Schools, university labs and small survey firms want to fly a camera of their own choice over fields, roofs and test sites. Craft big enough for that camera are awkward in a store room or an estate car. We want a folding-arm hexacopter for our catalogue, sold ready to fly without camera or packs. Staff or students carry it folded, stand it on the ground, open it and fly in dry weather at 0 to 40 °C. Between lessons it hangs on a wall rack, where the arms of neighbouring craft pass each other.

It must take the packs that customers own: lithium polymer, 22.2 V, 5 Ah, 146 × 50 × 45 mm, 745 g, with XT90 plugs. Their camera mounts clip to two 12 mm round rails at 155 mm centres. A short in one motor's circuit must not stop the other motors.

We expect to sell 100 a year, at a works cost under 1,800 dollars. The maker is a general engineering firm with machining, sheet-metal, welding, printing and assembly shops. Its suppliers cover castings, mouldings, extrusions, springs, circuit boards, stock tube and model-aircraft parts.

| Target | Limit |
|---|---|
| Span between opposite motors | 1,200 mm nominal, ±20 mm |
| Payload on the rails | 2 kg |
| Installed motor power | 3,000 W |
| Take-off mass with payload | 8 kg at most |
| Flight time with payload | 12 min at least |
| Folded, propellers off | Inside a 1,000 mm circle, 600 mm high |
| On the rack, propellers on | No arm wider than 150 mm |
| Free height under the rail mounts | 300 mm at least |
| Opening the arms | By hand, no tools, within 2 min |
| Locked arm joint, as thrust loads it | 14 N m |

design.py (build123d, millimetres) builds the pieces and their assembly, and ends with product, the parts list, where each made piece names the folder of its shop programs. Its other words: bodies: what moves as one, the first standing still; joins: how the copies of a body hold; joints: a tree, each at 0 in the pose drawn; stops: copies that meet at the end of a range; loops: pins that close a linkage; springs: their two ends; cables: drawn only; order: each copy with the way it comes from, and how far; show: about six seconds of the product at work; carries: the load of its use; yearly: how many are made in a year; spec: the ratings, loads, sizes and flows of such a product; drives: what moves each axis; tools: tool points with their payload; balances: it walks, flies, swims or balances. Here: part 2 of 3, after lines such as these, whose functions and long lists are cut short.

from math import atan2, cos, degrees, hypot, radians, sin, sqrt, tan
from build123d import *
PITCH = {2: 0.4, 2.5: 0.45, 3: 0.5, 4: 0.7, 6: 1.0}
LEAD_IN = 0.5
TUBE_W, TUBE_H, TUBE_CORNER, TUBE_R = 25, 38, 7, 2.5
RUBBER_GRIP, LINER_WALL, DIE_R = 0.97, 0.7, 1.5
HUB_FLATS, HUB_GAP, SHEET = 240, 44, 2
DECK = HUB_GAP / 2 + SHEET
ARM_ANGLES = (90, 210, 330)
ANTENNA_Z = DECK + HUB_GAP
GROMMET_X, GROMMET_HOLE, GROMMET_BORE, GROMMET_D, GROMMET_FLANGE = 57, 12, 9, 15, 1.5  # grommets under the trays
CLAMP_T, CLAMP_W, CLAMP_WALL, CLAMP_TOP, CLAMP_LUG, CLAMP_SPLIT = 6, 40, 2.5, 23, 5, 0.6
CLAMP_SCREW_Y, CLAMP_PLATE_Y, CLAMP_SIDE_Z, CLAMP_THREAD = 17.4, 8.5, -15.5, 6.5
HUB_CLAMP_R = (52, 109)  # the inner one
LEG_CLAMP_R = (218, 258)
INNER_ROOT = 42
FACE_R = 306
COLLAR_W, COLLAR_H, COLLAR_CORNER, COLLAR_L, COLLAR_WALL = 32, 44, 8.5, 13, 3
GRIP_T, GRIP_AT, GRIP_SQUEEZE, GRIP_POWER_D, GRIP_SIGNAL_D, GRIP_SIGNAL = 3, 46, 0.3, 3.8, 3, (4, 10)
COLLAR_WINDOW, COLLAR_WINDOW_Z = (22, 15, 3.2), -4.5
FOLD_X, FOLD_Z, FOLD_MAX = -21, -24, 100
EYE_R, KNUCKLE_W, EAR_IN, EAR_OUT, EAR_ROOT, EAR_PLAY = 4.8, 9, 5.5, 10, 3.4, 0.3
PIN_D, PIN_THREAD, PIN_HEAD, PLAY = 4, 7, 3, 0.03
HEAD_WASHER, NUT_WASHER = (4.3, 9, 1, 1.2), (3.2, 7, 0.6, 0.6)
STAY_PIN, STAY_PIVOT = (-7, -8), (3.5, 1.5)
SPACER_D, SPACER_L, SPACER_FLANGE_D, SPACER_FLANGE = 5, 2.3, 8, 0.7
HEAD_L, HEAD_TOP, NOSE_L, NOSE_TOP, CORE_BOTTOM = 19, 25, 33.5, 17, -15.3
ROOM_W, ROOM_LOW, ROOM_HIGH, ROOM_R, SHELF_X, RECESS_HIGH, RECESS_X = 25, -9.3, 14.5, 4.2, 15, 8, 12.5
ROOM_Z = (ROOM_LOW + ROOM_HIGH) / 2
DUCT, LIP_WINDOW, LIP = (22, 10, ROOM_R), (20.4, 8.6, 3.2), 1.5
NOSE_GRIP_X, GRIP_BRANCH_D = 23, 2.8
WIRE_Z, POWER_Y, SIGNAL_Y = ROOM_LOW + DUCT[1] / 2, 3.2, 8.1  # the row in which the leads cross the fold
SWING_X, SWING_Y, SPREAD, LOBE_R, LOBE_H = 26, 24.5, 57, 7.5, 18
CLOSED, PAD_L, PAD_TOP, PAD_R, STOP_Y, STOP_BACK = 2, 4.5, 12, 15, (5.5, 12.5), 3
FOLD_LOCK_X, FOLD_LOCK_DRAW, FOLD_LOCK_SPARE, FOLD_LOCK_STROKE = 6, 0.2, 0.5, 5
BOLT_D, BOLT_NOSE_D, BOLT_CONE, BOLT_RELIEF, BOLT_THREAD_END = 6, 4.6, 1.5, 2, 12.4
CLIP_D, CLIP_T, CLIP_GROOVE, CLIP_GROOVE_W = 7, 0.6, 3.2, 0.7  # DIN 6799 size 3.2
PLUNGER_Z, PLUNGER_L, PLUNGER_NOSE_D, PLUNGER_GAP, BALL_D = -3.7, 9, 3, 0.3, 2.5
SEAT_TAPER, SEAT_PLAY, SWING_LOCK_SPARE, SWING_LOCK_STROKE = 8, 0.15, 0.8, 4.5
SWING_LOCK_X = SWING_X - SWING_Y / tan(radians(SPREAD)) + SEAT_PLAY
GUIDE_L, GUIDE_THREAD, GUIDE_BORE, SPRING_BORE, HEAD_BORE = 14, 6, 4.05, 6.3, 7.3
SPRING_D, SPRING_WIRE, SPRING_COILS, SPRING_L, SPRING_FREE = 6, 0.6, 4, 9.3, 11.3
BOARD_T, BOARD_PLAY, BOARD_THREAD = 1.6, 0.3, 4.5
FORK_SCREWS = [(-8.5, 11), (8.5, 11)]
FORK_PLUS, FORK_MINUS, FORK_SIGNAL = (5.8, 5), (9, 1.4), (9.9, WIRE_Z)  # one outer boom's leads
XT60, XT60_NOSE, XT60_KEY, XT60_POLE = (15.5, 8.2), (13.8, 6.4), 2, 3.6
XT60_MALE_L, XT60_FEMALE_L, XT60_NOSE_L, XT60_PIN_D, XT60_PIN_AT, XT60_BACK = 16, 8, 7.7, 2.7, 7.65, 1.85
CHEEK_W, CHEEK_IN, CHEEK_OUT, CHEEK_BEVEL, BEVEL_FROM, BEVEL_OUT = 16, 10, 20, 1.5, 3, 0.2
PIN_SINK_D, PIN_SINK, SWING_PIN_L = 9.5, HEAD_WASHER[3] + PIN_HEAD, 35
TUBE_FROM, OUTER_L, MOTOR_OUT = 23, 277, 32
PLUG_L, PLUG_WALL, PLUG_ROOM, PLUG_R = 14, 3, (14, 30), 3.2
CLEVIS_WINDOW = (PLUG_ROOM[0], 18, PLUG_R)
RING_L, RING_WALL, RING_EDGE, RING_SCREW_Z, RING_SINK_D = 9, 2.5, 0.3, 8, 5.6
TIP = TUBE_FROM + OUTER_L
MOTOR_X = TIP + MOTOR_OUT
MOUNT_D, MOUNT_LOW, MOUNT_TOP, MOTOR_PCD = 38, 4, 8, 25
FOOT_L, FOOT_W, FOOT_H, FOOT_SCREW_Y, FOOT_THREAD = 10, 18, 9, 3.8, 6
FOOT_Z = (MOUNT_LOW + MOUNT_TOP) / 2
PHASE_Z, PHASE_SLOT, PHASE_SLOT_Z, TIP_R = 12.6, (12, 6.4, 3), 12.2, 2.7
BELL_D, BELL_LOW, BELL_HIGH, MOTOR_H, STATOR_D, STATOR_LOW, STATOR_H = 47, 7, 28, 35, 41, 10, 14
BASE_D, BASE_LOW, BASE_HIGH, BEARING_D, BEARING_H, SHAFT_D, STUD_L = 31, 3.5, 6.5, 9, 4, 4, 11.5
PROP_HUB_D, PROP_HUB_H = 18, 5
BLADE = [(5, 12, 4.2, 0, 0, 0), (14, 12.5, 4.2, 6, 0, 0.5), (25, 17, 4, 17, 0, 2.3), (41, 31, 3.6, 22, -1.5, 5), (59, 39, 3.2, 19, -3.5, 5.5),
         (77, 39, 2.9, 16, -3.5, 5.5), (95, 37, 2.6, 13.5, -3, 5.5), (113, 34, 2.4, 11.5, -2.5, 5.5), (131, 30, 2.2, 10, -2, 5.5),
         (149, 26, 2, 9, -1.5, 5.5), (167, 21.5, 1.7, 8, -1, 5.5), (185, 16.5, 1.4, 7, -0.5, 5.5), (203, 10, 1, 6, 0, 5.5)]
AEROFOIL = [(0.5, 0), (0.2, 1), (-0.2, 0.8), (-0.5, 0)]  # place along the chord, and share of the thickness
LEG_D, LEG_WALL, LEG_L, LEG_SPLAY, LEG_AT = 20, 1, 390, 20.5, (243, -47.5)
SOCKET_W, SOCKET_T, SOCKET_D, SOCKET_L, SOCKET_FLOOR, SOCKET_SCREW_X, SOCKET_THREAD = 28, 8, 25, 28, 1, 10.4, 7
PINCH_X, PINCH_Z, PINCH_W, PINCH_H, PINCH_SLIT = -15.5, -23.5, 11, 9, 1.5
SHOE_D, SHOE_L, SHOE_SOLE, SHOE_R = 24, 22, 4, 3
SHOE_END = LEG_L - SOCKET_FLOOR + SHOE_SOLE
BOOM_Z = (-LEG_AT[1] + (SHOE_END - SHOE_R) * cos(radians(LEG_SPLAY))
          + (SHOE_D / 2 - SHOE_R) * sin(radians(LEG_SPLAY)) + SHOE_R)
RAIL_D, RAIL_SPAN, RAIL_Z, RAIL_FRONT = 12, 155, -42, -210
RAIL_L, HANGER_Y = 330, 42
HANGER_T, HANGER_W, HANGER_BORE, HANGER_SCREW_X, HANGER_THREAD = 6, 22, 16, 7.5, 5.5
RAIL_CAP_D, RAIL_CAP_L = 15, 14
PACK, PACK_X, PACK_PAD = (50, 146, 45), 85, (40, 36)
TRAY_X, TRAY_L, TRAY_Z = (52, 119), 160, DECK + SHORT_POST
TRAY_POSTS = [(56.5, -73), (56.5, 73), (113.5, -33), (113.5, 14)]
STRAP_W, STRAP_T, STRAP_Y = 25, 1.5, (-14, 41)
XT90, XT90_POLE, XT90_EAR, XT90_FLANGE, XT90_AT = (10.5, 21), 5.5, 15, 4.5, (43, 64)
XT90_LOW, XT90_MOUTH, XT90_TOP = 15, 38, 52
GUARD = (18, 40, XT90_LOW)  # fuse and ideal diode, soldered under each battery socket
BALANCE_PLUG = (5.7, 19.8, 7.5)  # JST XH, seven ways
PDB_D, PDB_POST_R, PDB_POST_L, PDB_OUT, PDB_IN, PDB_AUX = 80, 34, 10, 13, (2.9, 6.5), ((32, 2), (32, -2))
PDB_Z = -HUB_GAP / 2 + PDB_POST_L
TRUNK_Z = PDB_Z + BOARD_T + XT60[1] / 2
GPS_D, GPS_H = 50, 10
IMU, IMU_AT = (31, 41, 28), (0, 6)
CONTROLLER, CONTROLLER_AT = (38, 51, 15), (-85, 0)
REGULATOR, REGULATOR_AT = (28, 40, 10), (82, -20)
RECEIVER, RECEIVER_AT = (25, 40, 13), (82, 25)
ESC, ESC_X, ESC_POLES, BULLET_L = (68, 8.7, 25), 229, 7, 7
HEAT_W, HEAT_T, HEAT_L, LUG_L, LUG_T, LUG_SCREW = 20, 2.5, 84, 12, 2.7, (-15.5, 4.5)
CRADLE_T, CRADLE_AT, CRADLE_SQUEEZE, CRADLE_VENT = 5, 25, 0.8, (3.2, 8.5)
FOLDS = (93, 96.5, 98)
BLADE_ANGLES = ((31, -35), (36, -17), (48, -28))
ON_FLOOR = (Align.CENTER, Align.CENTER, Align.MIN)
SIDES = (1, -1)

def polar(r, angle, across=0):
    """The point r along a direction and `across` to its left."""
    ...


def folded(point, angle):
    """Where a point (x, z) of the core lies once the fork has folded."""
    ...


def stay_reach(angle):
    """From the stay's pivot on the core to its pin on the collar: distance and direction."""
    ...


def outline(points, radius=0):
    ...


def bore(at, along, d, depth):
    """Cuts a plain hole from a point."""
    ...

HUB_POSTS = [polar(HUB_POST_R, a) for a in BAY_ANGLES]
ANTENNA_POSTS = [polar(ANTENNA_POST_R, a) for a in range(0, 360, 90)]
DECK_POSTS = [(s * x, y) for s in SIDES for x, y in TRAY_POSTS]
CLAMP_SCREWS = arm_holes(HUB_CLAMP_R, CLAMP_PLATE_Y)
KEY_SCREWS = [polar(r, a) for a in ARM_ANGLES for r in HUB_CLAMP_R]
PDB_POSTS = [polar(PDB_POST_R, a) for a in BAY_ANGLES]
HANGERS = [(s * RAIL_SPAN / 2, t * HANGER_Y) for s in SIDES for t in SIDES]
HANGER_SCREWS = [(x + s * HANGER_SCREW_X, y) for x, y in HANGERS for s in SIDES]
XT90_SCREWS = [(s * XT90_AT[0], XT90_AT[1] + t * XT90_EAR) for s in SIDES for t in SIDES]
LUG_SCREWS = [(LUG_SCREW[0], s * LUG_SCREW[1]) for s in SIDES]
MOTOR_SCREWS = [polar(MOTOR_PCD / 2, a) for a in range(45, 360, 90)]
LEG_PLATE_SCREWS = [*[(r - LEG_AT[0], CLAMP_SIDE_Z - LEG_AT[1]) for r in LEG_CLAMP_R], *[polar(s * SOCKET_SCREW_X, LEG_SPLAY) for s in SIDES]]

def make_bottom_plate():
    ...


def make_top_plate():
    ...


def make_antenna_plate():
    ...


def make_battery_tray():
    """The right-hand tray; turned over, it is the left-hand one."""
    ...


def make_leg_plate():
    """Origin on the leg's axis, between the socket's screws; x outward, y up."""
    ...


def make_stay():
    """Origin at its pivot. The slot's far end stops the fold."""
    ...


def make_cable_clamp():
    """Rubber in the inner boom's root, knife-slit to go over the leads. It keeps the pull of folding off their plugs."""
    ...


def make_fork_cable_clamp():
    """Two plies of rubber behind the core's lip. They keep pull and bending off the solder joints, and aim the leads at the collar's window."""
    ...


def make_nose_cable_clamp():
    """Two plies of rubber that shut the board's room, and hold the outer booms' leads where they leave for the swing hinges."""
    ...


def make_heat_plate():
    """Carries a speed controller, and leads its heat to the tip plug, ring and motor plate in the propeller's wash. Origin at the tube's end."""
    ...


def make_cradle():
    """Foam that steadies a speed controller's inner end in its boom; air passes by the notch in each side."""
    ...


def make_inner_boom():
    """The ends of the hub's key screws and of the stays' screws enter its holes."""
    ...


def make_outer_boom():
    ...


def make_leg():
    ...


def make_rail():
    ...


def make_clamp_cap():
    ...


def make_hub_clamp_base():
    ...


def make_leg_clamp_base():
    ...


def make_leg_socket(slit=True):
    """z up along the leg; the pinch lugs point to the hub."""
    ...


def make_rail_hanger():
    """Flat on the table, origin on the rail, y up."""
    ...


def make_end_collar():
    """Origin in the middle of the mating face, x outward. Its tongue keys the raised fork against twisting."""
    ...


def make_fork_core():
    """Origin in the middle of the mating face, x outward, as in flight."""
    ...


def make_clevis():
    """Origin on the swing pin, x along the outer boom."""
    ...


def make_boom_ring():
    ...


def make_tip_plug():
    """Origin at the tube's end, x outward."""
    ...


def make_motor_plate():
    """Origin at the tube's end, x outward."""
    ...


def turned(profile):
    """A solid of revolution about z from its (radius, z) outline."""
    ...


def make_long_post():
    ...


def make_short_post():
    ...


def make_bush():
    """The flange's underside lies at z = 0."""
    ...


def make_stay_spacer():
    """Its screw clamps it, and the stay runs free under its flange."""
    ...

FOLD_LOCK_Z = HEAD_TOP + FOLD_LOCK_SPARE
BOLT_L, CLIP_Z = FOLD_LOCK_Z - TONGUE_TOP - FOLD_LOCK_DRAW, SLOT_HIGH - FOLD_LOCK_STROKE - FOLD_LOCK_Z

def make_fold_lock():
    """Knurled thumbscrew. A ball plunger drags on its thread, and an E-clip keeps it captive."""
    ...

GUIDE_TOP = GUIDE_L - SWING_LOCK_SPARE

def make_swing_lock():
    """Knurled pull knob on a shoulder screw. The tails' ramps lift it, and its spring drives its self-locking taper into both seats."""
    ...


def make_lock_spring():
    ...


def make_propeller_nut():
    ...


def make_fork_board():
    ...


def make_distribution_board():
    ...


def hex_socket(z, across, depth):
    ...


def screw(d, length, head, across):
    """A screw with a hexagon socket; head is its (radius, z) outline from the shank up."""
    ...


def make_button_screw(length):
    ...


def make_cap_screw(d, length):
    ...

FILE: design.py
def make_ring_screw():
    return screw(2.5, 8, [(1.25, -1.55), (RING_SINK_D / 2, 0)], 1.5)


def make_shoulder_screw(shoulder, end=PIN_THREAD):
    """ISO 7379 pattern: 4 mm shoulder, M3 end, head 7 x 3."""
    r = (PIN_D - PLAY) / 2
    return screw(3, shoulder + end, [(1.5, -shoulder), (r, -shoulder), (r, 0), (3.5, 0), (3.5, PIN_HEAD - 0.3), (3.2, PIN_HEAD)], 2)


def make_spring_washer(inside, outside, thickness, height):
    """As set, with its rim on z = 0."""
    a, b, rise, land = inside / 2, outside / 2, height - thickness, 0.5
    return turned([(a, rise), (a + land, rise), (b - land, 0), (b, 0), (b, thickness), (b - land, thickness), (a + land, height), (a, height)])


def make_clip():
    with BuildPart() as p:
        with BuildSketch():
            Circle(CLIP_D / 2)
            Circle(CLIP_GROOVE / 2, mode=Mode.SUBTRACT)
            Rectangle(CLIP_D, 0.85 * CLIP_GROOVE, align=(Align.MIN, Align.CENTER), mode=Mode.SUBTRACT)
        extrude(amount=CLIP_T)
    return p.part


def make_lock_nut():
    with BuildPart() as p:
        with BuildSketch():
            RegularPolygon(2.75, 6, major_radius=False)
        extrude(amount=2.4)
        Cylinder(2.5, 4, align=ON_FLOOR)
        bore((0, 0, 0), (0, 0, 1), 3, 4)
    return p.part


def make_standoff():
    with BuildPart() as p:
        with BuildSketch():
            RegularPolygon(2.75, 6, major_radius=False)
            Circle(1.5, mode=Mode.SUBTRACT)
        extrude(amount=PDB_POST_L)
    return p.part


def make_ball_plunger():
    """M4 spring plunger with its nose at z = 0."""
    with BuildPart() as p:
        add(turned([(0, 0), (PLUNGER_NOSE_D / 2, 0), (PLUNGER_NOSE_D / 2, 1), (2, 1.3), (2, PLUNGER_L), (0, PLUNGER_L)]))
        with Locations((0, 0, BALL_D / 2 - PLUNGER_GAP - PLAY)):
            Sphere(BALL_D / 2)
        hex_socket(PLUNGER_L, 2, 1.6)
    return p.part


def xt60_section(size, grow=0.0):
    """Bevelled at the minus pole, so that it mates one way only."""
    w, h = (side / 2 + grow for side in size)
    return outline([(w, -h), (w, h), (XT60_KEY - w, h), (-w, h - XT60_KEY), (-w, XT60_KEY - h), (XT60_KEY - w, -h)], 0.4)


def make_xt60_male():
    """Shrouded pins. Its mouth lies at z = 0, and its leads leave toward +z."""
    with BuildPart() as p:
        extrude(xt60_section(XT60), amount=XT60_MALE_L)
        extrude(xt60_section(XT60_NOSE, -0.02), amount=XT60_NOSE_L + 0.3, mode=Mode.SUBTRACT)
    return p.part


def make_xt60_female(length=XT60_FEMALE_L):
    """Its shoulder lies at z = 0, and its nose points to +z."""
    with BuildPart() as p:
        extrude(xt60_section(XT60), amount=-length)
        extrude(xt60_section(XT60_NOSE), amount=XT60_NOSE_L)
    return p.part


def make_board_socket():
    """XT60PW-F, lying on its side with two pins through the board."""
    with BuildPart() as p:
        add(make_xt60_female(XT60_PIN_AT + XT60_BACK))
        for s in SIDES:
            with Locations(Plane(origin=(s * XT60_POLE, 0, -XT60_PIN_AT), z_dir=(0, -1, 0))):
                Cylinder(XT60_PIN_D / 2 - 0.05, XT60[1] / 2 + BOARD_T + 1, align=ON_FLOOR)
    return p.part


def rubber_cap(d, length, tube, sole, radius):
    """The closed end lies at z = 0."""
    with BuildPart() as p:
        Cylinder(d / 2, length, align=ON_FLOOR)
        fillet(p.edges().group_by(Axis.Z)[0], radius)
        bore((0, 0, sole), (0, 0, 1), tube * RUBBER_GRIP, length)
    return p.part


def make_foot():
    return rubber_cap(SHOE_D, SHOE_L, LEG_D, SHOE_SOLE, SHOE_R)


def make_rail_cap():
    return rubber_cap(RAIL_CAP_D, RAIL_CAP_L, RAIL_D, 2, 2)


def make_grommet():
    inside, seat, end = RAIL_D / 2 * RUBBER_GRIP, HANGER_BORE / 2, HANGER_T / 2
    return turned([(inside, -end - 1), (seat - 1, -end - 1), (seat, -end), (seat, end), (seat + 1.5, end), (seat + 1.5, end + 2), (inside, end + 2)])


def make_deck_grommet():
    """The top plate's underside lies at z = 0."""
    inside, seat, flange = GROMMET_BORE / 2, GROMMET_HOLE / 2, GROMMET_D / 2
    return turned([(inside, -GROMMET_FLANGE), (seat, -GROMMET_FLANGE), (seat + 0.7, 0), (seat, 0), (seat, SHEET), (flange, SHEET),
                   (flange - 0.7, SHEET + GROMMET_FLANGE), (inside, SHEET + GROMMET_FLANGE)])


def make_liner(width, height, radius, length=PLUG_WALL):
    """Lining that keeps wires off the edges of a window."""
    with BuildPart() as p:
        with BuildSketch(Plane.YZ):
            RectangleRounded(width, height, radius)
            RectangleRounded(width - 2 * LINER_WALL, height - 2 * LINER_WALL, radius - LINER_WALL, mode=Mode.SUBTRACT)
        extrude(amount=-length)
    return p.part


STATOR_TOP = STATOR_LOW + STATOR_H
STATOR_BORE, WINDING_END = 12, 2.5


def make_motor_base():
    with BuildPart() as p:
        with Locations((0, 0, BASE_LOW)):
            Cylinder(BASE_D / 2, BASE_HIGH - BASE_LOW, align=ON_FLOOR)
            Cylinder(STATOR_BORE / 2, STATOR_TOP - BASE_LOW, align=ON_FLOOR)
        with Locations(*MOTOR_SCREWS):
            Cylinder(2.9, BASE_LOW, align=ON_FLOOR)
        for x, y in MOTOR_SCREWS:
            bore((x, y, 0), (0, 0, 1), 3, BASE_HIGH)
        bore((0, 0, 0), (0, 0, 1), BEARING_D - 1.5, STATOR_TOP)
        for z in (BASE_LOW, STATOR_TOP - BEARING_H):
            bore((0, 0, z), (0, 0, 1), BEARING_D, BEARING_H)
    return p.part


def make_motor_stator():
    """Twelve teeth with their windings."""
    with BuildPart() as p:
        with BuildSketch(Plane.XY.offset(STATOR_LOW)):
            Circle(STATOR_D / 2)
            Circle(STATOR_D / 2 - 1.2, mode=Mode.SUBTRACT)
            with PolarLocations(STATOR_D / 2, 12, start_angle=15):
                Rectangle(4, 2, mode=Mode.SUBTRACT)
            Circle(11)
            with PolarLocations(15, 12):
                Rectangle(9, 3)
            Circle(STATOR_BORE / 2, mode=Mode.SUBTRACT)
        extrude(amount=STATOR_H)
        with Locations((0, 0, STATOR_LOW + STATOR_H / 2)):
            with PolarLocations(15.2, 12):
                Box(7, 5.8, STATOR_H + 2 * WINDING_END)
    return p.part


def make_motor_bearing():
    return turned([(SHAFT_D / 2, 0), (BEARING_D / 2, 0), (BEARING_D / 2, BEARING_H), (SHAFT_D / 2, BEARING_H)])


def make_motor_bell():
    """Ribbed bell with its vented cone, fourteen magnets, shaft and M6 stud."""
    r, can, shaft = BELL_D / 2, BELL_D / 2 - 1.4, SHAFT_D / 2 - 0.01
    ribs = [point for z in range(BELL_LOW + 3, BELL_HIGH - 2, 3) for point in ((r, z - 0.7), (r - 0.7, z), (r, z + 0.7))]
    with BuildPart() as p:
        add(turned([(0, 2), (2.8, 2), (2.8, BASE_LOW - 0.05), (shaft, BASE_LOW - 0.05), (shaft, STATOR_TOP), (2.8, STATOR_TOP), (2.8, STATOR_TOP + 1),
                    (6, BELL_HIGH), (7, MOTOR_H - 2), (can, BELL_HIGH - 1), (can, BELL_LOW), (r, BELL_LOW), *ribs, (r, BELL_HIGH),
                    (PROP_HUB_D / 2, MOTOR_H), (3, MOTOR_H), (3, MOTOR_H + STUD_L), (0, MOTOR_H + STUD_L)]))
        with Locations((0, 0, BELL_HIGH - 1)):
            with PolarLocations(15.3, 6):
                Cylinder(5, MOTOR_H, align=ON_FLOOR, mode=Mode.SUBTRACT)
        with Locations((0, 0, STATOR_LOW)):
            with PolarLocations(STATOR_D / 2 + 1.1, 14):
                Box(1.6, 6.5, STATOR_H, align=ON_FLOOR)
    return p.part


def blade_section(radius, chord, thick, angle, forward, up):
    """An aerofoil, thickest toward its leading edge and cambered outside the root."""
    camber = 0.04 * chord * (radius > 30)
    skins = []
    for s in SIDES:
        points = []
        for along, share in AEROFOIL:
            y, z = polar(chord * along, angle, s * share * thick / 2 + camber * (share - 0.5))
            points.append((radius, forward + y, PROP_HUB_H / 2 + up + z))
        skins.append(Edge.make_spline(points, parameters=list(range(len(AEROFOIL)))))
    return Wire(skins)


def make_propeller_ccw():
    blade = Solid.make_loft([blade_section(*row) for row in BLADE])
    with BuildPart() as p:
        Cylinder(PROP_HUB_D / 2, PROP_HUB_H, align=ON_FLOOR)
        with PolarLocations(0, 2):
            add(blade)
        bore((0, 0, 0), (0, 0, 1), 6.05, PROP_HUB_H)
    return p.part


def make_propeller_cw():
    with BuildPart() as p:
        add(make_propeller_ccw())
        mirror(about=Plane.XZ, mode=Mode.REPLACE)
    return p.part


ESC_INLET = Plane(origin=(-ESC[0] / 2 - XT60_MALE_L, 0, 0), x_dir=(0, 0, 1), z_dir=(1, 0, 0)).location


def make_speed_controller():
    """Board on a bare heat spreader, with an XT60 inlet and three 3.5 mm sockets for the motor's leads."""
    with BuildPart() as p:
        Box(*ESC)
        fillet(p.edges().filter_by(Axis.X), 1.5)
        for z in (-ESC_POLES, 0, ESC_POLES):
            bore((ESC[0] / 2, 0, z), (-1, 0, 0), 3.5, BULLET_L)
        with Locations(ESC_INLET):
            add(make_xt60_male())
    return p.part


def case(size, radius=2):
    with BuildPart() as p:
        with BuildSketch():
            RectangleRounded(size[0], size[1], radius)
        extrude(amount=size[2])
        chamfer(p.edges().group_by(Axis.Z)[-1], 0.8)
    return p.part


def make_gps():
    with BuildPart() as p:
        Cylinder(GPS_D / 2, GPS_H, align=ON_FLOOR)
        fillet(p.edges().group_by(Axis.Z)[-1], 4)
    return p.part


def make_battery():
    """Six cells in a shrunk sleeve, which leaves the end pad bare."""
    with BuildPart() as p:
        Box(*PACK, align=ON_FLOOR)
        fillet(p.edges(), 3)
        with BuildSketch(Plane.XZ.offset(PACK[1] / 2)):
            with Locations((0, PACK[2] / 2)):
                RectangleRounded(*PACK_PAD, 13)
        extrude(amount=-2, mode=Mode.SUBTRACT)
    return p.part


def make_battery_end_pad():
    with BuildPart() as p:
        with BuildSketch(Plane.XZ.offset(PACK[1] / 2 - 2)):
            with Locations((0, PACK[2] / 2)):
                RectangleRounded(*PACK_PAD, 13)
        extrude(amount=1.7)
    return p.part


def make_balance_plug():
    """Its lead enters at z = 0."""
    with BuildPart() as p:
        Box(*BALANCE_PLUG, align=ON_FLOOR)
        chamfer(p.edges().group_by(Axis.Z)[-1], LEAD_IN)
    return p.part


def make_strap():
    """A loop round the pack and through the tray; the pack's underside lies at z = 0."""
    with BuildPart() as p:
        with BuildSketch(Plane.XZ):
            with Locations((0, (PACK[2] - SHEET) / 2)):
                RectangleRounded(PACK[0] + 2 * STRAP_T, PACK[2] + SHEET + 2 * STRAP_T, 2 + STRAP_T)
                RectangleRounded(PACK[0], PACK[2] + SHEET, 2, mode=Mode.SUBTRACT)
        extrude(amount=STRAP_W / 2, both=True)
    return p.part


def make_battery_socket():
    """XT90 panel socket, in the hub's heights; its flange bears on the top plate's underside."""
    with BuildPart() as p:
        with BuildSketch(Plane.XY.offset(HUB_GAP / 2)):
            SlotCenterToCenter(2 * XT90_EAR, XT90[0], rotation=90)
        extrude(amount=-XT90_FLANGE)
        with BuildSketch(Plane.XY.offset(XT90_LOW)):
            RectangleRounded(*XT90, 2)
        extrude(amount=XT90_MOUTH - XT90_LOW)
        with BuildSketch(Plane.XY.offset(XT90_MOUTH)):
            RectangleRounded(XT90[0] - 2, XT90[1] - 2, 1)
        extrude(amount=-9, mode=Mode.SUBTRACT)
        for s in SIDES:
            bore((0, s * XT90_EAR, HUB_GAP / 2), (0, 0, -1), 3, XT90_FLANGE)
    return p.part


def make_battery_plug():
    with BuildPart() as p:
        with BuildSketch(Plane.XY.offset(XT90_MOUTH)):
            RectangleRounded(*XT90, 2)
        extrude(amount=XT90_TOP - XT90_MOUTH)
        with BuildSketch(Plane.XY.offset(XT90_MOUTH)):
            RectangleRounded(XT90[0] - 1.96, XT90[1] - 1.96, 1)
        extrude(amount=-8.5)
    return p.part


# ---------------------------------------------------------------- where each copy stands, and in which order it goes on

PLACES, BODIES, FOLD_BUSHES = {}, {"frame": []}, []
JOINS, JOINTS, STOPS, LOOPS, SPRINGS, DRIVES, CABLES, ORDER = [], [], [], [], [], [], [], []
PROPELLER_STEPS, PACK_STEPS = [], []
X, Y, Z = Vector(1, 0, 0), Vector(0, 1, 0), Vector(0, 0, 1)
HUB = Pos(0, 0, BOOM_Z)
UPSIDE_DOWN = Rot(180, 0, 0)


def point(frame, *at):
    return [round(v, 3) for v in (frame * Pos(*at)).position]


def way(frame, direction):
    return [round(v, 6) for v in (frame * Pos(direction)).position - frame.position]


def facing(at, direction):
    """A place whose z points along a direction."""
    return Plane(origin=at, z_dir=direction).location


def place(piece, at, body="frame"):
    PLACES.setdefault(piece, []).append(at)
    name = f"{piece}-{len(PLACES[piece])}"
    BODIES.setdefault(body, []).append(name)
    return name


def fit(steps, piece, places, comes=Z, travel=20, body="frame"):
    """Places copies, and adds the step that brings each from its own direction `comes`."""
    names = [place(piece, at, body) for at in places]
    ways = {}
    for name, at in zip(names, places):
        ways.setdefault(tuple(way(at, comes)), []).append(name)
    steps += [{"put": group, "from": list(direction), "travel": travel} for direction, group in ways.items()]
    return names


def fit_group(steps, name, inner, direction, travel):
    steps += [{"group": name, "steps": inner}, {"put": ["@" + name], "from": direction, "travel": travel}]


def screws_down(frame, spots, z):
    return [frame * Pos(x, y, z) for x, y in spots]


def screws_up(frame, spots, z):
    return [frame * Pos(x, y, z) * UPSIDE_DOWN for x, y in spots]


def clamp_at(arm, r, s):
    """A clamp half across the boom: the upper for s = 1, the lower for -1."""
    return arm * Plane(origin=(r, 0, 0), x_dir=(0, s, 0), z_dir=X).location


def across(frame, x, z):
    """A place on a boom whose own z runs along the boom, and whose x lies across it."""
    return frame * Plane(origin=(x, 0, z), x_dir=Y, z_dir=X).location


def fit_pin(steps, piece, head_seat, nut_seat, body):
    """A hinge pin between its two spring washers, which keep the friction as the bushes wear."""
    fit(steps, "Head washer", [head_seat], travel=30, body=body)
    fit(steps, piece, [head_seat * Pos(0, 0, HEAD_WASHER[3])], travel=50, body=body)
    fit(steps, "Nut washer", [nut_seat], travel=10, body=body)
    fit(steps, "Lock nut", [nut_seat * Pos(0, 0, NUT_WASHER[3])], travel=10, body=body)


def fit_caps(steps, arm, radii):
    caps = fit(steps, "Clamp cap", [clamp_at(arm, r, 1) for r in radii], Y, 30)
    fit(steps, "Clamp screw", screws_down(arm, [(r, s * CLAMP_SCREW_Y) for r in radii for s in SIDES], CLAMP_LUG), travel=25)
    return caps


def fit_bushes(steps, seat, host, half_width, body):
    """Two bushes, set with retaining compound in both sides of an eye whose axis is the seat's z."""
    names = fit(steps, "Bush", [seat * turn * Pos(0, 0, half_width) for turn in (Location(), UPSIDE_DOWN)], travel=8, body=body)
    JOINS.extend([name, host, "glue"] for name in names)
    return names


ARMS = [HUB * Rot(0, 0, a) for a in ARM_ANGLES]
FACES = [arm * Pos(FACE_R, 0, 0) for arm in ARMS]
CORES = [face * Pos(FOLD_X, 0, FOLD_Z) * Rot(0, fold, 0) * Pos(-FOLD_X, 0, -FOLD_Z) for face, fold in zip(FACES, FOLDS)]
ARM_NAMES = ("rear", "left", "right")
TRUNK_R = PDB_OUT + XT60_PIN_AT
FOLD_LOCK_OPEN, FOLD_LOCK_END = (360 * rise / PITCH[BOLT_D] for rise in (FOLD_LOCK_STROKE, -FOLD_LOCK_SPARE))
# Each pack's balance lead, from its rear end: the right one arches up before it hangs
BALANCE_LEADS = [[(s * PACK_X - 21, PACK[1] / 2, 84), (s * PACK_X - x, y, z), (s * PACK_X - 21, y, 62)] for s, x, y, z in ((1, 24, 97, 98), (-1, 21, 83, 84))]


def boom_frame(k, s):
    return CORES[k] * Pos(SWING_X, s * SWING_Y, 0) * Rot(0, 0, s * SPREAD)


def rotor_number(k, s):
    return 2 * k + (1 if s < 0 else 2)


def build_hub_bottom():
    fit(ORDER, "Bottom plate", [HUB * Pos(0, 0, -DECK)])
    hanger_places = [HUB * Pos(x, y, RAIL_Z) * Rot(90, 0, 0) for x, y in HANGERS]
    hangers = fit(ORDER, "Rail hanger", hanger_places, -Y)
    fit(ORDER, "Plate screw", screws_down(HUB, HANGER_SCREWS, -HUB_GAP / 2))
    grommets = fit(ORDER, "Grommet", [HUB * facing((x, y, RAIL_Z), (0, y, 0)) for x, y in HANGERS], travel=14)
    rails = fit(ORDER, "Rail", [HUB * facing((s * RAIL_SPAN / 2, RAIL_FRONT, RAIL_Z), Y) for s in SIDES], -Z, 200)
    JOINS.extend([grommet, hanger, "press"] for grommet, hanger in zip(grommets, hangers))
    JOINS.extend([grommet, rails[i // 2], "press"] for i, grommet in enumerate(grommets))
    for s, rail in zip(SIDES, rails):
        ends = [HUB * facing((s * RAIL_SPAN / 2, y, RAIL_Z), d) for y, d in ((RAIL_FRONT - 2, Y), (RAIL_FRONT + RAIL_L + 2, -Y))]
        JOINS.extend([cap, rail, "press"] for cap in fit(ORDER, "Rail cap", ends, -Z))
    fit(ORDER, "Standoff", screws_down(HUB, PDB_POSTS, -HUB_GAP / 2))
    fit(ORDER, "Long post", screws_down(HUB, HUB_POSTS, -HUB_GAP / 2))
    fit(ORDER, "Hub clamp base", [clamp_at(arm, r, -1) for arm in ARMS for r in HUB_CLAMP_R], -Y)
    fit(ORDER, "Plate screw", screws_up(HUB, PDB_POSTS + HUB_POSTS + CLAMP_SCREWS, -DECK), travel=8)
    # The board is soldered on the bench, with the leads of both battery sockets
    steps = []
    board, = fit(steps, "Distribution board", [HUB * Pos(0, 0, PDB_Z)])
    JOINS.extend([socket, board, "solder"] for socket in fit(steps, "Board socket", [across(arm, TRUNK_R, TRUNK_Z) for arm in ARMS], Y))
    fit_group(ORDER, "wired board", steps, list(Z), 20)
    fit(ORDER, "Plate screw", screws_down(HUB, PDB_POSTS, PDB_Z + BOARD_T))


def build_arm(k):
    """Tube, collar, leg and fork are joined and wired on the bench, then plugged to the board and laid in the hub."""
    arm, steps = ARMS[k], []
    tube, = fit(steps, "Inner boom", [arm * Pos(INNER_ROOT, 0, 0)])
    collar, = fit(steps, "End collar", [FACES[k]], X, 30)
    liner, = fit(steps, "Collar liner", [FACES[k] * Pos(0, 0, COLLAR_WINDOW_Z)], X)
    JOINS.extend([[collar, tube, "glue"], [liner, collar, "glue"]])
    FOLD_BUSHES.append(fit_bushes(steps, FACES[k] * facing((FOLD_X, 0, FOLD_Z), Y), collar, KNUCKLE_W / 2, "frame")[0])
    fit(steps, "Leg clamp base", [clamp_at(arm, r, -1) for r in LEG_CLAMP_R], Y, 30)
    JOINS.extend([cap, tube, "clamp"] for cap in fit_caps(steps, arm, LEG_CLAMP_R))
    bracket = arm * Pos(LEG_AT[0], 0, LEG_AT[1])
    leg_axis = bracket * Rot(0, -LEG_SPLAY, 0)
    for s in SIDES:
        plate = bracket * Pos(0, s * (CLAMP_W + SHEET) / 2, 0) * Rot(90, 0, 0) * Pos(0, 0, -SHEET / 2)
        fit(steps, "Leg plate", [plate], -s * Z)
        if s > 0:
            socket, = fit(steps, "Leg socket", [leg_axis], -Z, 30)
        fit(steps, "Bracket screw", [bracket * facing((x, s * (CLAMP_W / 2 + SHEET), z), s * Y) for x, z in LEG_PLATE_SCREWS])
    leg, = fit(steps, "Leg", [leg_axis * Pos(0, 0, SOCKET_FLOOR - LEG_L)], -Z, 40)
    fit(steps, "Pinch screw", [leg_axis * facing((PINCH_X, PINCH_W / 2, PINCH_Z), Y)])
    foot, = fit(steps, "Foot", [leg_axis * Pos(0, 0, -SHOE_END)], -Z, 30)
    JOINS.extend([[socket, leg, "clamp"], [foot, leg, "press"]])
    build_fork(k, steps)
    JOINS.append([*fit(steps, "Cable clamp", [across(arm, GRIP_AT, 0)], -Z), tube, "press"])
    JOINS.append([*fit(ORDER, "Trunk plug", [across(arm, TRUNK_R, TRUNK_Z)], travel=12), f"Board socket-{k + 1}", "press"])
    fit_group(ORDER, f"{ARM_NAMES[k]} arm", steps, list(Z), 30)
    JOINS.extend([cap, tube, "clamp"] for cap in fit_caps(ORDER, arm, HUB_CLAMP_R))


def build_hub_top():
    steps = []
    deck, = fit(steps, "Top plate", [HUB * Pos(0, 0, HUB_GAP / 2)])
    fit(steps, "Long post", screws_down(HUB, ANTENNA_POSTS, DECK))
    fit(steps, "Short post", screws_down(HUB, DECK_POSTS, DECK))
    fit(steps, "Plate screw", screws_up(HUB, ANTENNA_POSTS + DECK_POSTS, HUB_GAP / 2))
    JOINS.extend([grommet, deck, "press"] for grommet in fit(steps, "Deck grommet", screws_down(HUB, [(s * GROMMET_X, 0) for s in SIDES], HUB_GAP / 2)))
    fit_group(ORDER, "top deck", steps, list(Z), 30)
    # The battery sockets stay with their board: they are lifted into the deck through the hub's open sides
    socket_places = screws_down(HUB, [(s * XT90_AT[0], XT90_AT[1]) for s in SIDES], 0)
    sockets = []
    for name, at in zip(("right battery socket", "left battery socket"), socket_places):
        steps = []
        socket, = fit(steps, "Battery socket", [at])
        JOINS.append([*fit(steps, "Pack guard", [at], -Z), socket, "solder"])
        ORDER.append({"group": name, "steps": steps})
        ORDER.append({"put": ["@" + name], "path": [[0, 0, HUB_GAP / 2 - XT90_MOUTH - 3], [0, HUB_FLATS / 3, 0]]})
        sockets.append(socket)
    fit(ORDER, "Plate screw", screws_down(HUB, XT90_SCREWS, DECK))
    fit(ORDER, "Bracket screw", screws_up(HUB, KEY_SCREWS, -DECK) + screws_down(HUB, KEY_SCREWS, DECK), travel=10)
    fit(ORDER, "Plate screw", screws_down(HUB, HUB_POSTS + CLAMP_SCREWS, DECK))
    for piece, at in (("Inertial unit", IMU_AT), ("Flight controller", CONTROLLER_AT), ("Regulator", REGULATOR_AT), ("Receiver", RECEIVER_AT)):
        JOINS.append([*fit(ORDER, piece, screws_down(HUB, [at], DECK), travel=50), deck, "glue"])
    plate, = fit(ORDER, "Antenna plate", [HUB * Pos(0, 0, ANTENNA_Z)])
    fit(ORDER, "Plate screw", screws_down(HUB, ANTENNA_POSTS, ANTENNA_Z + SHEET))
    JOINS.append([*fit(ORDER, "GPS", [HUB * Pos(0, 0, ANTENNA_Z + SHEET)]), plate, "glue"])
    for s, socket, socket_place, (_, bend, end) in zip(SIDES, sockets, socket_places, BALANCE_LEADS):
        tray, = fit(ORDER, "Battery tray", [HUB * Pos(0, 0, TRAY_Z + SHEET / 2) * Rot(0, 90 - 90 * s, 0) * Pos(0, 0, -SHEET / 2)], s * Z)
        fit(ORDER, "Plate screw", screws_down(HUB, [(s * x, y) for x, y in TRAY_POSTS], TRAY_Z + SHEET))
        seat = HUB * Pos(s * PACK_X, 0, TRAY_Z + SHEET)
        pack = place("Battery", seat)
        pad = place("Battery end pad", seat)
        balance = place("Balance plug", HUB * Plane(origin=end, x_dir=Y.cross(Vector(end) - bend), z_dir=Vector(end) - bend).location)
        PACK_STEPS.append({"put": [pack, pad, balance], "from": list(Z), "travel": 30})
        JOINS.append([pad, pack, "glue"])
        for y in STRAP_Y:
            strap = place("Strap", seat * Pos(0, y, 0))
            PACK_STEPS.append({"put": [strap], "in_place": "wound"})
            JOINS.extend([[strap, pack, "tie"], [strap, tray, "tie"]])
        JOINS.append([*fit(PACK_STEPS, "Battery plug", [socket_place]), socket, "press"])

def build_outer_boom(k, s, outer_steps):
    """Boom, clevis and drive; gives the clevis's name. Motor, tip plug and speed controller are plugged together on the bench, and go in as one."""
    n, boom, steps, root, head = rotor_number(k, s), boom_frame(k, s), [], [], []
    body, rotor, hand = f"boom {n}", f"rotor {n}", "CCW" if s > 0 else "CW"
    tip, motor = boom * Pos(TIP, 0, 0), boom * Pos(MOTOR_X, 0, MOUNT_TOP)
    root_ring, tip_ring = boom * Pos(TUBE_FROM + RING_L / 2, 0, 0), tip * Pos(-RING_L / 2, 0, 0)
    tube, = fit(steps, "Outer boom", [boom * Pos(TUBE_FROM, 0, 0)], body=body)
    fit(steps, "Boom ring", [root_ring], -X, body=body)
    clevis, = fit(root, "Clevis", [boom], body=body)
    JOINS.append([*fit(root, "Clevis liner", [boom * Pos(TUBE_FROM + PLUG_L, 0, 0)], X, body=body), clevis, "glue"])
    fit_group(steps, f"clevis {n}", root, way(boom, -X), 20)
    fit(steps, "Boom ring", [tip_ring], X, body=body)
    JOINS.append([clevis, tube, "glue"])

    fit(head, "Front motor plate" if n in (4, 5) else "Motor plate", [tip], body=body)
    spun = motor * Rot(0, 0, BLADE_ANGLES[k][s < 0])
    base, stator, bell = place("Motor base", motor, body), place("Motor stator", motor, body), place(f"Motor bell {hand}", spun, rotor)
    bearings = [place("Motor bearing", motor * Pos(0, 0, z), body) for z in (BASE_LOW, STATOR_TOP - BEARING_H)]
    head.append({"put": [base, stator, *bearings, bell], "from": way(boom, Z), "travel": 20})
    fit(head, "Bracket screw", screws_up(motor, MOTOR_SCREWS, MOUNT_LOW - MOUNT_TOP), body=body)
    plug, = fit(head, "Tip plug", [tip], -X, body=body)
    JOINS.append([*fit(head, "Tip liner", [tip * Pos(0, 0, PHASE_SLOT_Z)], -X, body=body), plug, "glue"])
    fit(head, "Foot screw", [tip * facing((-PLUG_WALL, t * FOOT_SCREW_Y, FOOT_Z), -X) for t in SIDES], body=body)
    lug, esc = tip * Plane(origin=(0, PLUG_ROOM[0] / 2, 0), x_dir=X, z_dir=-Y).location, boom * Pos(ESC_X, 0, 0)
    plate, = fit(head, "Heat plate", [lug], body=body)
    fit(head, "Plate screw", screws_down(lug, LUG_SCREWS, HEAT_T), body=body)
    controller, = fit(head, "Speed controller", [esc], -Y, body=body)
    cradle, = fit(head, "Cradle", [across(esc, -CRADLE_AT - CRADLE_T, 0)], -Z, 35, body)
    supply, = fit(head, "Supply plug", [esc * ESC_INLET], -Z, body=body)
    JOINS.extend([[controller, plate, "glue"], [cradle, controller, "press"], [cradle, tube, "press"], [supply, controller, "press"]])
    fit_group(steps, f"drive {n}", head, way(boom, X), 140)
    fit(steps, "Ring screw", [ring * facing((0, t * (TUBE_W / 2 + RING_WALL), u * RING_SCREW_Z), t * Y)
                              for ring in (root_ring, tip_ring) for t in SIDES for u in SIDES], travel=12, body=body)
    fit(PROPELLER_STEPS, f"Propeller {hand}", [spun * Pos(0, 0, MOTOR_H)], body=rotor)
    fit(PROPELLER_STEPS, f"Propeller nut {hand}", [spun * Pos(0, 0, MOTOR_H + PROP_HUB_H)], body=rotor)
    # It comes in slantwise, so that its flared tail passes the stop
    fit_group(outer_steps, f"outer boom {n}", steps, way(boom * Rot(0, 0, s * 10), X), 60)

    flying = {f"{ARM_NAMES[k]} fold": -FOLDS[k]}
    JOINTS.append({"name": rotor, "type": "hinge", "on": body, "moves": rotor, "at": point(motor, 0, 0, 0), "axis": way(boom, s * Z), "after": flying})
    # 400 rpm/V gives 0.024 N m an ampere: 17 A for good, and 22.5 A at the controller's current limit, where the propeller turns at 5700 rpm
    DRIVES.append({"joint": rotor, "by": [stator, bell], "rated": 0.4, "peak": 0.54, "speed": 34200, "brake": False})
    return clevis


def build_fork(k, arm_steps):
    """Core, board and both outer booms are built aside, then pinned to the collar."""
    name, core_at, face, steps = ARM_NAMES[k], CORES[k], FACES[k], []
    body, fold, collar = f"{name} fork", f"{name} fold", f"End collar-{k + 1}"
    swing_lock, fold_lock = f"{name} swing lock", f"{name} fold lock"
    core, = fit(steps, "Fork core", [core_at], body=body)
    # Every lead is threaded through the clamps and soldered to the board on the bench; the plugs pass the windows of core, collar and clevis
    for ply in range(2):
        JOINS.append([*fit(steps, "Fork cable clamp", [across(core_at, LIP + ply * GRIP_T, WIRE_Z)], travel=35, body=body), core, "press"])
    board_at = across(core_at, SHELF_X, 0)
    fit(steps, "Fork board", [board_at], travel=25, body=body)
    fit(steps, "Board screw", screws_down(board_at, FORK_SCREWS, BOARD_T), travel=25, body=body)
    for ply in range(2):
        JOINS.append([*fit(steps, "Nose cable clamp", [across(core_at, NOSE_GRIP_X + ply * GRIP_T, ROOM_Z)], body=body), core, "press"])
    JOINTS.append({"name": fold, "type": "hinge", "on": "frame", "moves": body, "at": point(face, FOLD_X, 0, FOLD_Z), "axis": way(face, Y),
                   "range": [-FOLDS[k], FOLD_MAX - FOLDS[k]], "after": {fold_lock: FOLD_LOCK_OPEN}, "holds_by": [FOLD_BUSHES[k], core]})
    STOPS.append({"joint": fold, "at": -FOLDS[k], "between": [core, collar]})

    # The outer booms are laid side by side with the fork raised: folded, they would meet the leg
    for s in (-1, 1):
        n, boom = rotor_number(k, s), boom_frame(k, s)
        fit_bushes(steps, boom, core, LOBE_H / 2, body)
        JOINTS.append({"name": f"swing {n}", "type": "hinge", "on": body, "moves": f"boom {n}", "at": point(boom, 0, 0, 0), "axis": way(boom, -s * Z),
                       "range": [0, SPREAD - CLOSED], "holds_by": [f"Swing lock-{k + 1}", f"Clevis-{n}"],
                       "after": {fold: -FOLDS[k], swing_lock: SWING_LOCK_STROKE}})
        clevis = build_outer_boom(k, s, steps)
        # Its friction, 1 N m, keeps a closed boom closed, and an unlocked one spread against its motor's torque
        fit_pin(steps, "Swing pin", boom * Pos(0, 0, CHEEK_OUT - PIN_SINK), boom * Pos(0, 0, -CHEEK_OUT) * UPSIDE_DOWN, f"boom {n}")
        STOPS.extend({"joint": f"swing {n}", "at": at, "between": [clevis, core]} for at in (0, SPREAD - CLOSED))

    lower, upper = core_at * Pos(SWING_LOCK_X, 0, CORE_BOTTOM - SWING_LOCK_SPARE) * UPSIDE_DOWN, core_at * Pos(FOLD_LOCK_X, 0, FOLD_LOCK_Z)
    knob, = fit(steps, "Swing lock", [lower], body=swing_lock)
    spring, = fit(steps, "Lock spring", [lower * Pos(0, 0, GUIDE_TOP - SPRING_L)], body=body)
    guide, = fit(steps, "Lock guide", [lower * Pos(0, 0, GUIDE_TOP)], travel=25, body=body)
    SPRINGS.append({"copy": spring, "from": [body, point(lower, 0, 0, GUIDE_TOP)], "to": [swing_lock, point(lower, 0, 0, GUIDE_TOP - SPRING_L)]})
    JOINTS.append({"name": swing_lock, "type": "slide", "on": body, "moves": swing_lock, "at": point(lower, 0, 0, 0), "axis": way(lower, Z),
                   "range": [0, SWING_LOCK_STROKE]})
    STOPS.extend({"joint": swing_lock, "at": at, "between": [knob, other]} for at, other in ((0, clevis), (SWING_LOCK_STROKE, guide)))
    bolt, = fit(steps, "Fold lock", [upper], body=fold_lock)
    clip, = fit(steps, "Clip", [upper * Pos(0, 0, CLIP_Z - CLIP_T)], -X, 12, fold_lock)
    plunger, = fit(steps, "Ball plunger", [core_at * facing((FOLD_LOCK_X + BOLT_D / 2 + PLUNGER_GAP, 0, HEAD_TOP + PLUNGER_Z), X)], travel=15, body=body)
    JOINTS.append({"name": fold_lock, "type": "screw", "on": body, "moves": fold_lock, "at": point(upper, 0, 0, 0), "axis": way(upper, Z),
                   "pitch": PITCH[BOLT_D], "range": [FOLD_LOCK_END, FOLD_LOCK_OPEN], "holds_by": [plunger, bolt]})
    STOPS.extend({"joint": fold_lock, "at": at, "between": [other, core]} for at, other in ((FOLD_LOCK_END, bolt), (FOLD_LOCK_OPEN, clip)))
    fit_group(arm_steps, body, steps, way(face * Rot(0, -LEG_SPLAY, 0), -Z), 40)

    fit_pin(arm_steps, "Fold pin", *[face * facing((FOLD_X, s * EAR_OUT, FOLD_Z), s * Y) for s in SIDES], body)
    (x, z), slant = folded(STAY_PIVOT, FOLDS[k]), stay_reach(FOLDS[k])[1]
    for s in SIDES:
        stay_body, y = f"{name} stay {1 + (s < 0)}", s * (COLLAR_W + SPACER_L) / 2
        stay_at = face * Pos(x, y, z) * Rot(90, 0, 0) * Rot(0, 0, slant) * Pos(0, 0, -SHEET / 2)
        stay, = fit(arm_steps, "Stay", [stay_at], -s * Z, body=stay_body)
        for (u, w), piece, owner in (((x, z), "Plate screw", body), (STAY_PIN, "Bracket screw", "frame")):
            seat = face * facing((u, s * COLLAR_W / 2, w), s * Y)
            pin, = fit(arm_steps, "Stay spacer", [seat], body=owner)
            fit(arm_steps, piece, [seat * Pos(0, 0, SPACER_L + SPACER_FLANGE)], body=owner)
        JOINTS.append({"name": stay_body, "type": "hinge", "on": body, "moves": stay_body, "at": point(face, x, y, z), "axis": way(face, Y)})
        LOOPS.append({"between": [stay_body, "frame"], "type": "slot", "at": point(face, STAY_PIN[0], y, STAY_PIN[1]), "axis": way(face, Y), "along": way(stay_at, X)})
    STOPS.append({"joint": fold, "at": FOLD_MAX - FOLDS[k], "between": [stay, pin]})


build_hub_bottom()
for arm_number in range(3):
    build_arm(arm_number)
build_hub_top()
# The propellers go on once the motors' directions have been tried, and the packs last of all
ORDER += PROPELLER_STEPS + PACK_STEPS


# ---------------------------------------------------------------- cables

HEAVY, MEDIUM, BALANCE, SIGNAL = 4, 3, 2.6, 1.4  # 12 and 16 AWG silicone wire; a bundle of seven thin wires; flat cable by its thickness
RED_WIRE, BLACK_WIRE = "#d8201c rubber", "black rubber"


def run(body, frame, corners, d):
    """Points and directions along straight runs, with bends of three diameters' radius between them."""
    corners = [Vector(c) for c in corners]
    ways = [(b - a).normalized() for a, b in zip(corners, corners[1:])]
    marks = [(corners[0], ways[0])]
    for corner, before, after in zip(corners[1:], ways, ways[1:]):
        reach = 3 * d * tan(radians(before.get_angle(after)) / 2)
        marks += [(corner - before * reach, before), (corner + after * reach, after)]
    marks.append((corners[-1], ways[-1]))
    marks = [m for m, last in zip(marks, [None, *marks]) if last is None or (m[0] - last[0]).length > 0.2]
    return [[body, point(frame, *at), way(frame, direction)] for at, direction in marks]


def cable(d, finish, *runs):
    CABLES.append({"d": d, "finish": finish, "through": [mark for body, frame, corners in runs for mark in run(body, frame, corners, d)]})


def wire_hub():
    board = PDB_Z + BOARD_T
    for s in SIDES:
        side, x = s * PACK_X + PACK[0] / 2, s * XT90_AT[0]
        for pole, finish, z, low in ((-1, RED_WIRE, 84, 72), (1, BLACK_WIRE, 73, 64.5)):
            y = XT90_AT[1] + pole * XT90_POLE
            detour = [(side + 12.5, y, z), (side + 12.5, y + 25, low), (x, y + 25, low), (x, y, low)] if s > 0 else [(x, y, z)]
            cable(HEAVY, finish, ("frame", HUB, [(side, y, z), *detour, (x, y, XT90_TOP)]))
            pad = (s * PDB_IN[0], pole * PDB_IN[1])
            out, front = x - s * pole * 4, XT90_AT[1] - GUARD[1] / 2
            cable(HEAVY, finish, ("frame", HUB, [(out, front, 2.5), (out, front - 8, 2.5), (*pad, 2.5), (*pad, board)]))
    inlet = REGULATOR_AT[0] - REGULATOR[0] / 2
    for pad, finish in zip(PDB_AUX, (RED_WIRE, BLACK_WIRE)):
        y = pad[1]
        cable(SIGNAL, finish, ("frame", HUB, [(*pad, board), (*pad, 12), (GROMMET_X, y, 12), (GROMMET_X, y, 30), (inlet, y - 5, 30)]))
    for corners in BALANCE_LEADS:
        cable(BALANCE, RED_WIRE, ("frame", HUB, corners))
    ports, gps = CONTROLLER_AT[0] + CONTROLLER[0] / 2, ANTENNA_Z + SHEET + 3
    # Each guard's voltage signal: the right one by way of the regulator, the left one straight to the flight controller
    for s, end in ((1, (inlet, -5, 28)), (-1, (ports, 0, 28))):
        lane = s * (GROMMET_X + 3)
        cable(SIGNAL, RED_WIRE, ("frame", HUB, [(s * (XT90_AT[0] + GUARD[0] / 2), 55, 12), (lane, 55, 12), (lane, 0, 12), (lane, 0, 28), end]))
    cable(SIGNAL, BLACK_WIRE, ("frame", HUB, [(inlet, -10, 27), (50, -10, 27), (20, -32, 27), (-30, -32, 27), (-52, -22, 27), (ports, -22, 27)]))
    cable(SIGNAL, BLACK_WIRE, ("frame", HUB, [(RECEIVER_AT[0] - RECEIVER[0] / 2, 34, 33), (-45, 34, 33), (-55, 22, 35), (ports, 22, 35)]))
    cable(SIGNAL, BLACK_WIRE, ("frame", HUB, [(-IMU[0] / 2, 12, 35), (ports, 12, 35)]))
    cable(SIGNAL, BLACK_WIRE, ("frame", HUB, [(*polar(GPS_D / 2, 135), gps), (*polar(36, 135), gps), (*polar(36, 135), 48), (-44, 17, 35), (ports, 17, 35)]))


def wire_inner_boom(k):
    """Clamped at both ends. The leads lie in two shallow waves, which deepen to take up the 40 mm that slide back into the boom as the fork is raised."""
    arm, core, fork = ARMS[k], CORES[k], f"{ARM_NAMES[k]} fork"

    def waves(y):
        return [(105, y, 6), (150, y, -7), (195, y, 6), (235, y, 0), (FACE_R - 55, y, 0)]

    def fold(y):
        return fork, core, [(-31, y, 3), (-24, y, 3), (-8, y, WIRE_Z), (SHELF_X, y, WIRE_Z)]

    for s, finish in zip(SIDES, (RED_WIRE, BLACK_WIRE)):
        from_plug = [(r, s * XT60_POLE, TRUNK_Z) for r in (TRUNK_R + XT60_MALE_L, 60)]
        cable(HEAVY, finish, ("frame", arm, [*from_plug, *waves(s * POWER_Y)]), fold(s * POWER_Y))
    ports, angle = CONTROLLER_AT[0] + CONTROLLER[0] / 2, ARM_ANGLES[k]
    for s, finish in zip(SIDES, ("#e8c018 plastic", "#6a3cb4 plastic")):
        x, y, z, lane = s * 1.2 - GROMMET_X, (2.4, -2.4, 0)[k], (10, 10, 14.5)[k] + s * 1.2, s * GRIP_SIGNAL[0]
        cable(SIGNAL, finish,
              ("frame", HUB, [(ports, y, 31 + s * 1.2), (x, y, 31 + s * 1.2), (x, y, z), (*polar(20, angle, lane), z), (*polar(38, angle, lane), GRIP_SIGNAL[1]),
                              (*polar(55, angle, lane), GRIP_SIGNAL[1])]),
              ("frame", arm, [(80, s * SIGNAL_Y, 7), *waves(s * SIGNAL_Y)]), fold(s * SIGNAL_Y))


def wire_outer_boom(k, s):
    """Each lead lies in a loop, which lets the drive be drawn out at the tip and unplugged."""
    boom, body, core, fork = boom_frame(k, s), f"boom {rotor_number(k, s)}", CORES[k], f"{ARM_NAMES[k]} fork"
    esc_in, esc_out, r = ESC_X - ESC[0] / 2, ESC_X + ESC[0] / 2, 3 * MEDIUM + 0.5
    plug = esc_in - XT60_MALE_L - XT60_FEMALE_L
    for d, finish, (y, z), lanes, end, pole in ((MEDIUM, RED_WIRE, FORK_PLUS, (8, 4.2), plug, XT60_POLE),
                                                (MEDIUM, BLACK_WIRE, FORK_MINUS, (-8, -4.2), plug, -XT60_POLE),
                                                (SIGNAL, BLACK_WIRE, FORK_SIGNAL, (1, -1), esc_in, -10)):
        first, second = (s * lane for lane in lanes)
        loop = [(72, first, -r), (132, first, -r), (132, first, r), (78, second, r), (78, second, -r), (142, second, -r)]
        cable(d, finish,
              (fork, core, [(SHELF_X + BOARD_T, s * y, z), (NOSE_L + 4.5, s * y, z), (NOSE_L + 4.5, s * 25, z)]),
              (body, boom, [(TUBE_FROM, -s * 3, z), (TUBE_FROM + 25, -s * 3, z), *loop, (plug - 8, 0, pole), (end, 0, pole)]))
    for t in (-1, 0, 1):
        y, z = t * (MEDIUM + 0.1), t * ESC_POLES
        cable(MEDIUM, BLACK_WIRE, (body, boom, [(esc_out, 0, z), (esc_out + 5, 0, z), (TIP - 11, y, PHASE_Z), (MOTOR_X - 21.5, y, PHASE_Z),
                                                (MOTOR_X - 17.5, 0.9 * y, MOUNT_TOP + STATOR_LOW - WINDING_END)]))


wire_hub()
for arm_number in range(3):
    wire_inner_boom(arm_number)
    for side in SIDES:
        wire_outer_boom(arm_number, side)


def copies(piece, shape):
    return [at * shape for at in PLACES[piece]]


if __name__ == "__main__":
    assembly = Compound(children=[
        *copies("Bottom plate", make_bottom_plate()),  # Bottom plate
        *copies("Top plate", make_top_plate()),  # Top plate
        *copies("Antenna plate", make_antenna_plate()),  # Antenna plate
        *copies("Battery tray", make_battery_tray()),  # Battery tray
        *copies("Long post", make_long_post()),  # Long post
        *copies("Short post", make_short_post()),  # Short post
        *copies("Hub clamp base", make_hub_clamp_base()),  # Hub clamp base
        *copies("Clamp cap", make_clamp_cap()),  # Clamp cap
        *copies("Inner boom", make_inner_boom()),  # Inner boom
        *copies("Leg clamp base", make_leg_clamp_base()),  # Leg clamp base
        *copies("Leg plate", make_leg_plate()),  # Leg plate
        *copies("Leg socket", make_leg_socket()),  # Leg socket
        *copies("Leg", make_leg()),  # Leg
        *copies("Foot", make_foot()),  # Foot
        *copies("Rail hanger", make_rail_hanger()),  # Rail hanger
        *copies("Grommet", make_grommet()),  # Grommet
        *copies("Cable clamp", make_cable_clamp()),  # Cable clamp
        *copies("Fork cable clamp", make_fork_cable_clamp()),  # Fork cable clamp
        *copies("Nose cable clamp", make_nose_cable_clamp()),  # Nose cable clamp
        *copies("Deck grommet", make_deck_grommet()),  # Deck grommet
        *copies("Collar liner", make_liner(*COLLAR_WINDOW)),  # Collar liner
        *copies("Clevis liner", make_liner(*CLEVIS_WINDOW, PLUG_L)),  # Clevis liner
        *copies("Tip liner", make_liner(*PHASE_SLOT)),  # Tip liner
        *copies("Rail", make_rail()),  # Rail
        *copies("Rail cap", make_rail_cap()),  # Rail cap
        *copies("End collar", make_end_collar()),  # End collar
        *copies("Fork core", make_fork_core()),  # Fork core
        *copies("Bush", make_bush()),  # Bush
        *copies("Stay", make_stay()),  # Stay
        *copies("Stay spacer", make_stay_spacer()),  # Stay spacer
        *copies("Fold lock", make_fold_lock()),  # Fold lock
        *copies("Clip", make_clip()),  # Clip
        *copies("Ball plunger", make_ball_plunger()),  # Ball plunger
        *copies("Swing lock", make_swing_lock()),  # Swing lock
        *copies("Lock spring", make_lock_spring()),  # Lock spring
        *copies("Lock guide", make_shoulder_screw(GUIDE_L, GUIDE_THREAD)),  # Lock guide
        *copies("Clevis", make_clevis()),  # Clevis
        *copies("Outer boom", make_outer_boom()),  # Outer boom
        *copies("Boom ring", make_boom_ring()),  # Boom ring
        *copies("Tip plug", make_tip_plug()),  # Tip plug
        *copies("Motor plate", make_motor_plate()),  # Motor plate
        *copies("Front motor plate", make_motor_plate()),  # Front motor plate
        *copies("Motor base", make_motor_base()),  # Motor base
        *copies("Motor stator", make_motor_stator()),  # Motor stator
        *copies("Motor bearing", make_motor_bearing()),  # Motor bearing
        *copies("Motor bell CCW", make_motor_bell()),  # Motor bell CCW
        *copies("Motor bell CW", make_motor_bell()),  # Motor bell CW
        *copies("Propeller CCW", make_propeller_ccw()),  # Propeller CCW
        *copies("Propeller CW", make_propeller_cw()),  # Propeller CW
        *copies("Propeller nut CCW", make_propeller_nut()),  # Propeller nut CCW
        *copies("Propeller nut CW", make_propeller_nut()),  # Propeller nut CW
        *copies("Speed controller", make_speed_controller()),  # Speed controller
        *copies("Heat plate", make_heat_plate()),  # Heat plate
        *copies("Cradle", make_cradle()),  # Cradle
        *copies("Fork board", make_fork_board()),  # Fork board
        *copies("Supply plug", make_xt60_female()),  # Supply plug
        *copies("Trunk plug", make_xt60_male()),  # Trunk plug
        *copies("Board socket", make_board_socket()),  # Board socket
        *copies("Distribution board", make_distribution_board()),  # Distribution board
        *copies("Standoff", make_standoff()),  # Standoff
        *copies("Flight controller", case(CONTROLLER)),  # Flight controller
        *copies("Inertial unit", case(IMU)),  # Inertial unit
        *copies("Regulator", case(REGULATOR)),  # Regulator
        *copies("Receiver", case(RECEIVER)),  # Receiver
        *copies("GPS", make_gps()),  # GPS
        *copies("Battery", make_battery()),  # Battery
        *copies("Battery end pad", make_battery_end_pad()),  # Battery end pad
        *copies("Balance plug", make_balance_plug()),  # Balance plug
        *copies("Strap", make_strap()),  # Strap
        *copies("Battery socket", make_battery_socket()),  # Battery socket
        *copies("Battery plug", make_battery_plug()),  # Battery plug
        *copies("Pack guard", case(GUARD)),  # Pack guard
        *copies("Plate screw", make_button_screw(6)),  # Plate screw
        *copies("Bracket screw", make_button_screw(8)),  # Bracket screw
        *copies("Clamp screw", make_cap_screw(2.5, 10)),  # Clamp screw
        *copies("Pinch screw", make_cap_screw(3, 10)),  # Pinch screw
        *copies("Foot screw", make_cap_screw(3, 8)),  # Foot screw
        *copies("Board screw", make_cap_screw(2, 5)),  # Board screw
        *copies("Ring screw", make_ring_screw()),  # Ring screw
        *copies("Fold pin", make_shoulder_screw(2 * EAR_OUT)),  # Fold pin
        *copies("Swing pin", make_shoulder_screw(SWING_PIN_L)),  # Swing pin
        *copies("Head washer", make_spring_washer(*HEAD_WASHER)),  # Head washer
        *copies("Nut washer", make_spring_washer(*NUT_WASHER)),  # Nut washer
        *copies("Lock nut", make_lock_nut()),  # Lock nut
    ])


# ---------------------------------------------------------------- the product

CARBON = "phenolic laminate"
AL1050, AL6061, AL7075 = "aluminium 1050-H14", "aluminium 6061-T6", "aluminium 7075-T6"
PLATE_BLACK, TUBE_GREY, SILVER, RED = "#161616 plastic", "#3e3a35 plastic", "aluminium", "#c4161e anodised aluminium"
PLUG_RED, SOCKET_BLACK = "#8c1a1a plastic", "#242424 plastic"
MOTOR = "outrunner motor 4114, 400 rpm/V, 22.2 V 500 W, M6 stud (left-hand for clockwise)"
BATTERY = "lithium polymer battery pack 6S 22.2 V 5 Ah 30C with balance lead"


def made(name, material, finish, folder=None, **more):
    return {name: {"folder": folder or name.lower().replace(" ", "_"), "material": material, "finish": finish, **more}}


def bought(name, sold_as, material, finish, grams, **more):
    return {name: {"bought": sold_as, "material": material, "finish": finish, "grams": grams, **more}}


def thread(male, d, start, end, **more):
    return {"male": male, "d": d, "pitch": PITCH[d], "from": list(start), "to": list(end), **more}


def shoulder_screw(name, shoulder, grams, end=PIN_THREAD):
    return bought(name, f"shoulder screw ISO 7379 pattern, 12.9, nickel-plated, 4 x {shoulder:g}, M3 x {end:g}", "alloy steel 42CrMo4", "nickel", grams,
                  threads=[thread(True, 3, (0, 0, -shoulder), (0, 0, -shoulder - end))])


def motor_bell(name, **more):
    return bought(name, MOTOR, AL6061, "#151515 paint", 50, threads=[thread(True, 6, (0, 0, MOTOR_H + PROP_HUB_H - 1), (0, 0, MOTOR_H + STUD_L), **more)])


def every(word, value):
    """A move for each joint with that word in its name."""
    return {joint["name"]: value for joint in JOINTS if word in joint["name"]}


SWINGS = [f"swing {n}" for n in range(1, 7)]
BLADES_ALONG = {f"rotor {rotor_number(k, s)}": -s * BLADE_ANGLES[k][s < 0] for k in range(3) for s in SIDES}

product = {
    "name": "Folding Y-arm hexacopter",
    "yearly": 100,
    "pieces": {
        **made("Bottom plate", CARBON, PLATE_BLACK),
        **made("Top plate", CARBON, PLATE_BLACK),
        **made("Antenna plate", CARBON, PLATE_BLACK),
        **made("Battery tray", CARBON, PLATE_BLACK),
        **made("Leg plate", CARBON, PLATE_BLACK),
        **made("Stay", AL7075, "black anodised aluminium"),
        **made("Stay spacer", "stainless steel 303", "stainless steel"),
        **made("Cradle", "foam", "dark grey foam"),
        **made("Cable clamp", "rubber EPDM", "black rubber"),
        **made("Fork cable clamp", "rubber EPDM", "black rubber"),
        **made("Nose cable clamp", "rubber EPDM", "black rubber"),
        **made("Heat plate", AL1050, SILVER),
        **made("Inner boom", CARBON, TUBE_GREY),
        **made("Outer boom", CARBON, TUBE_GREY),
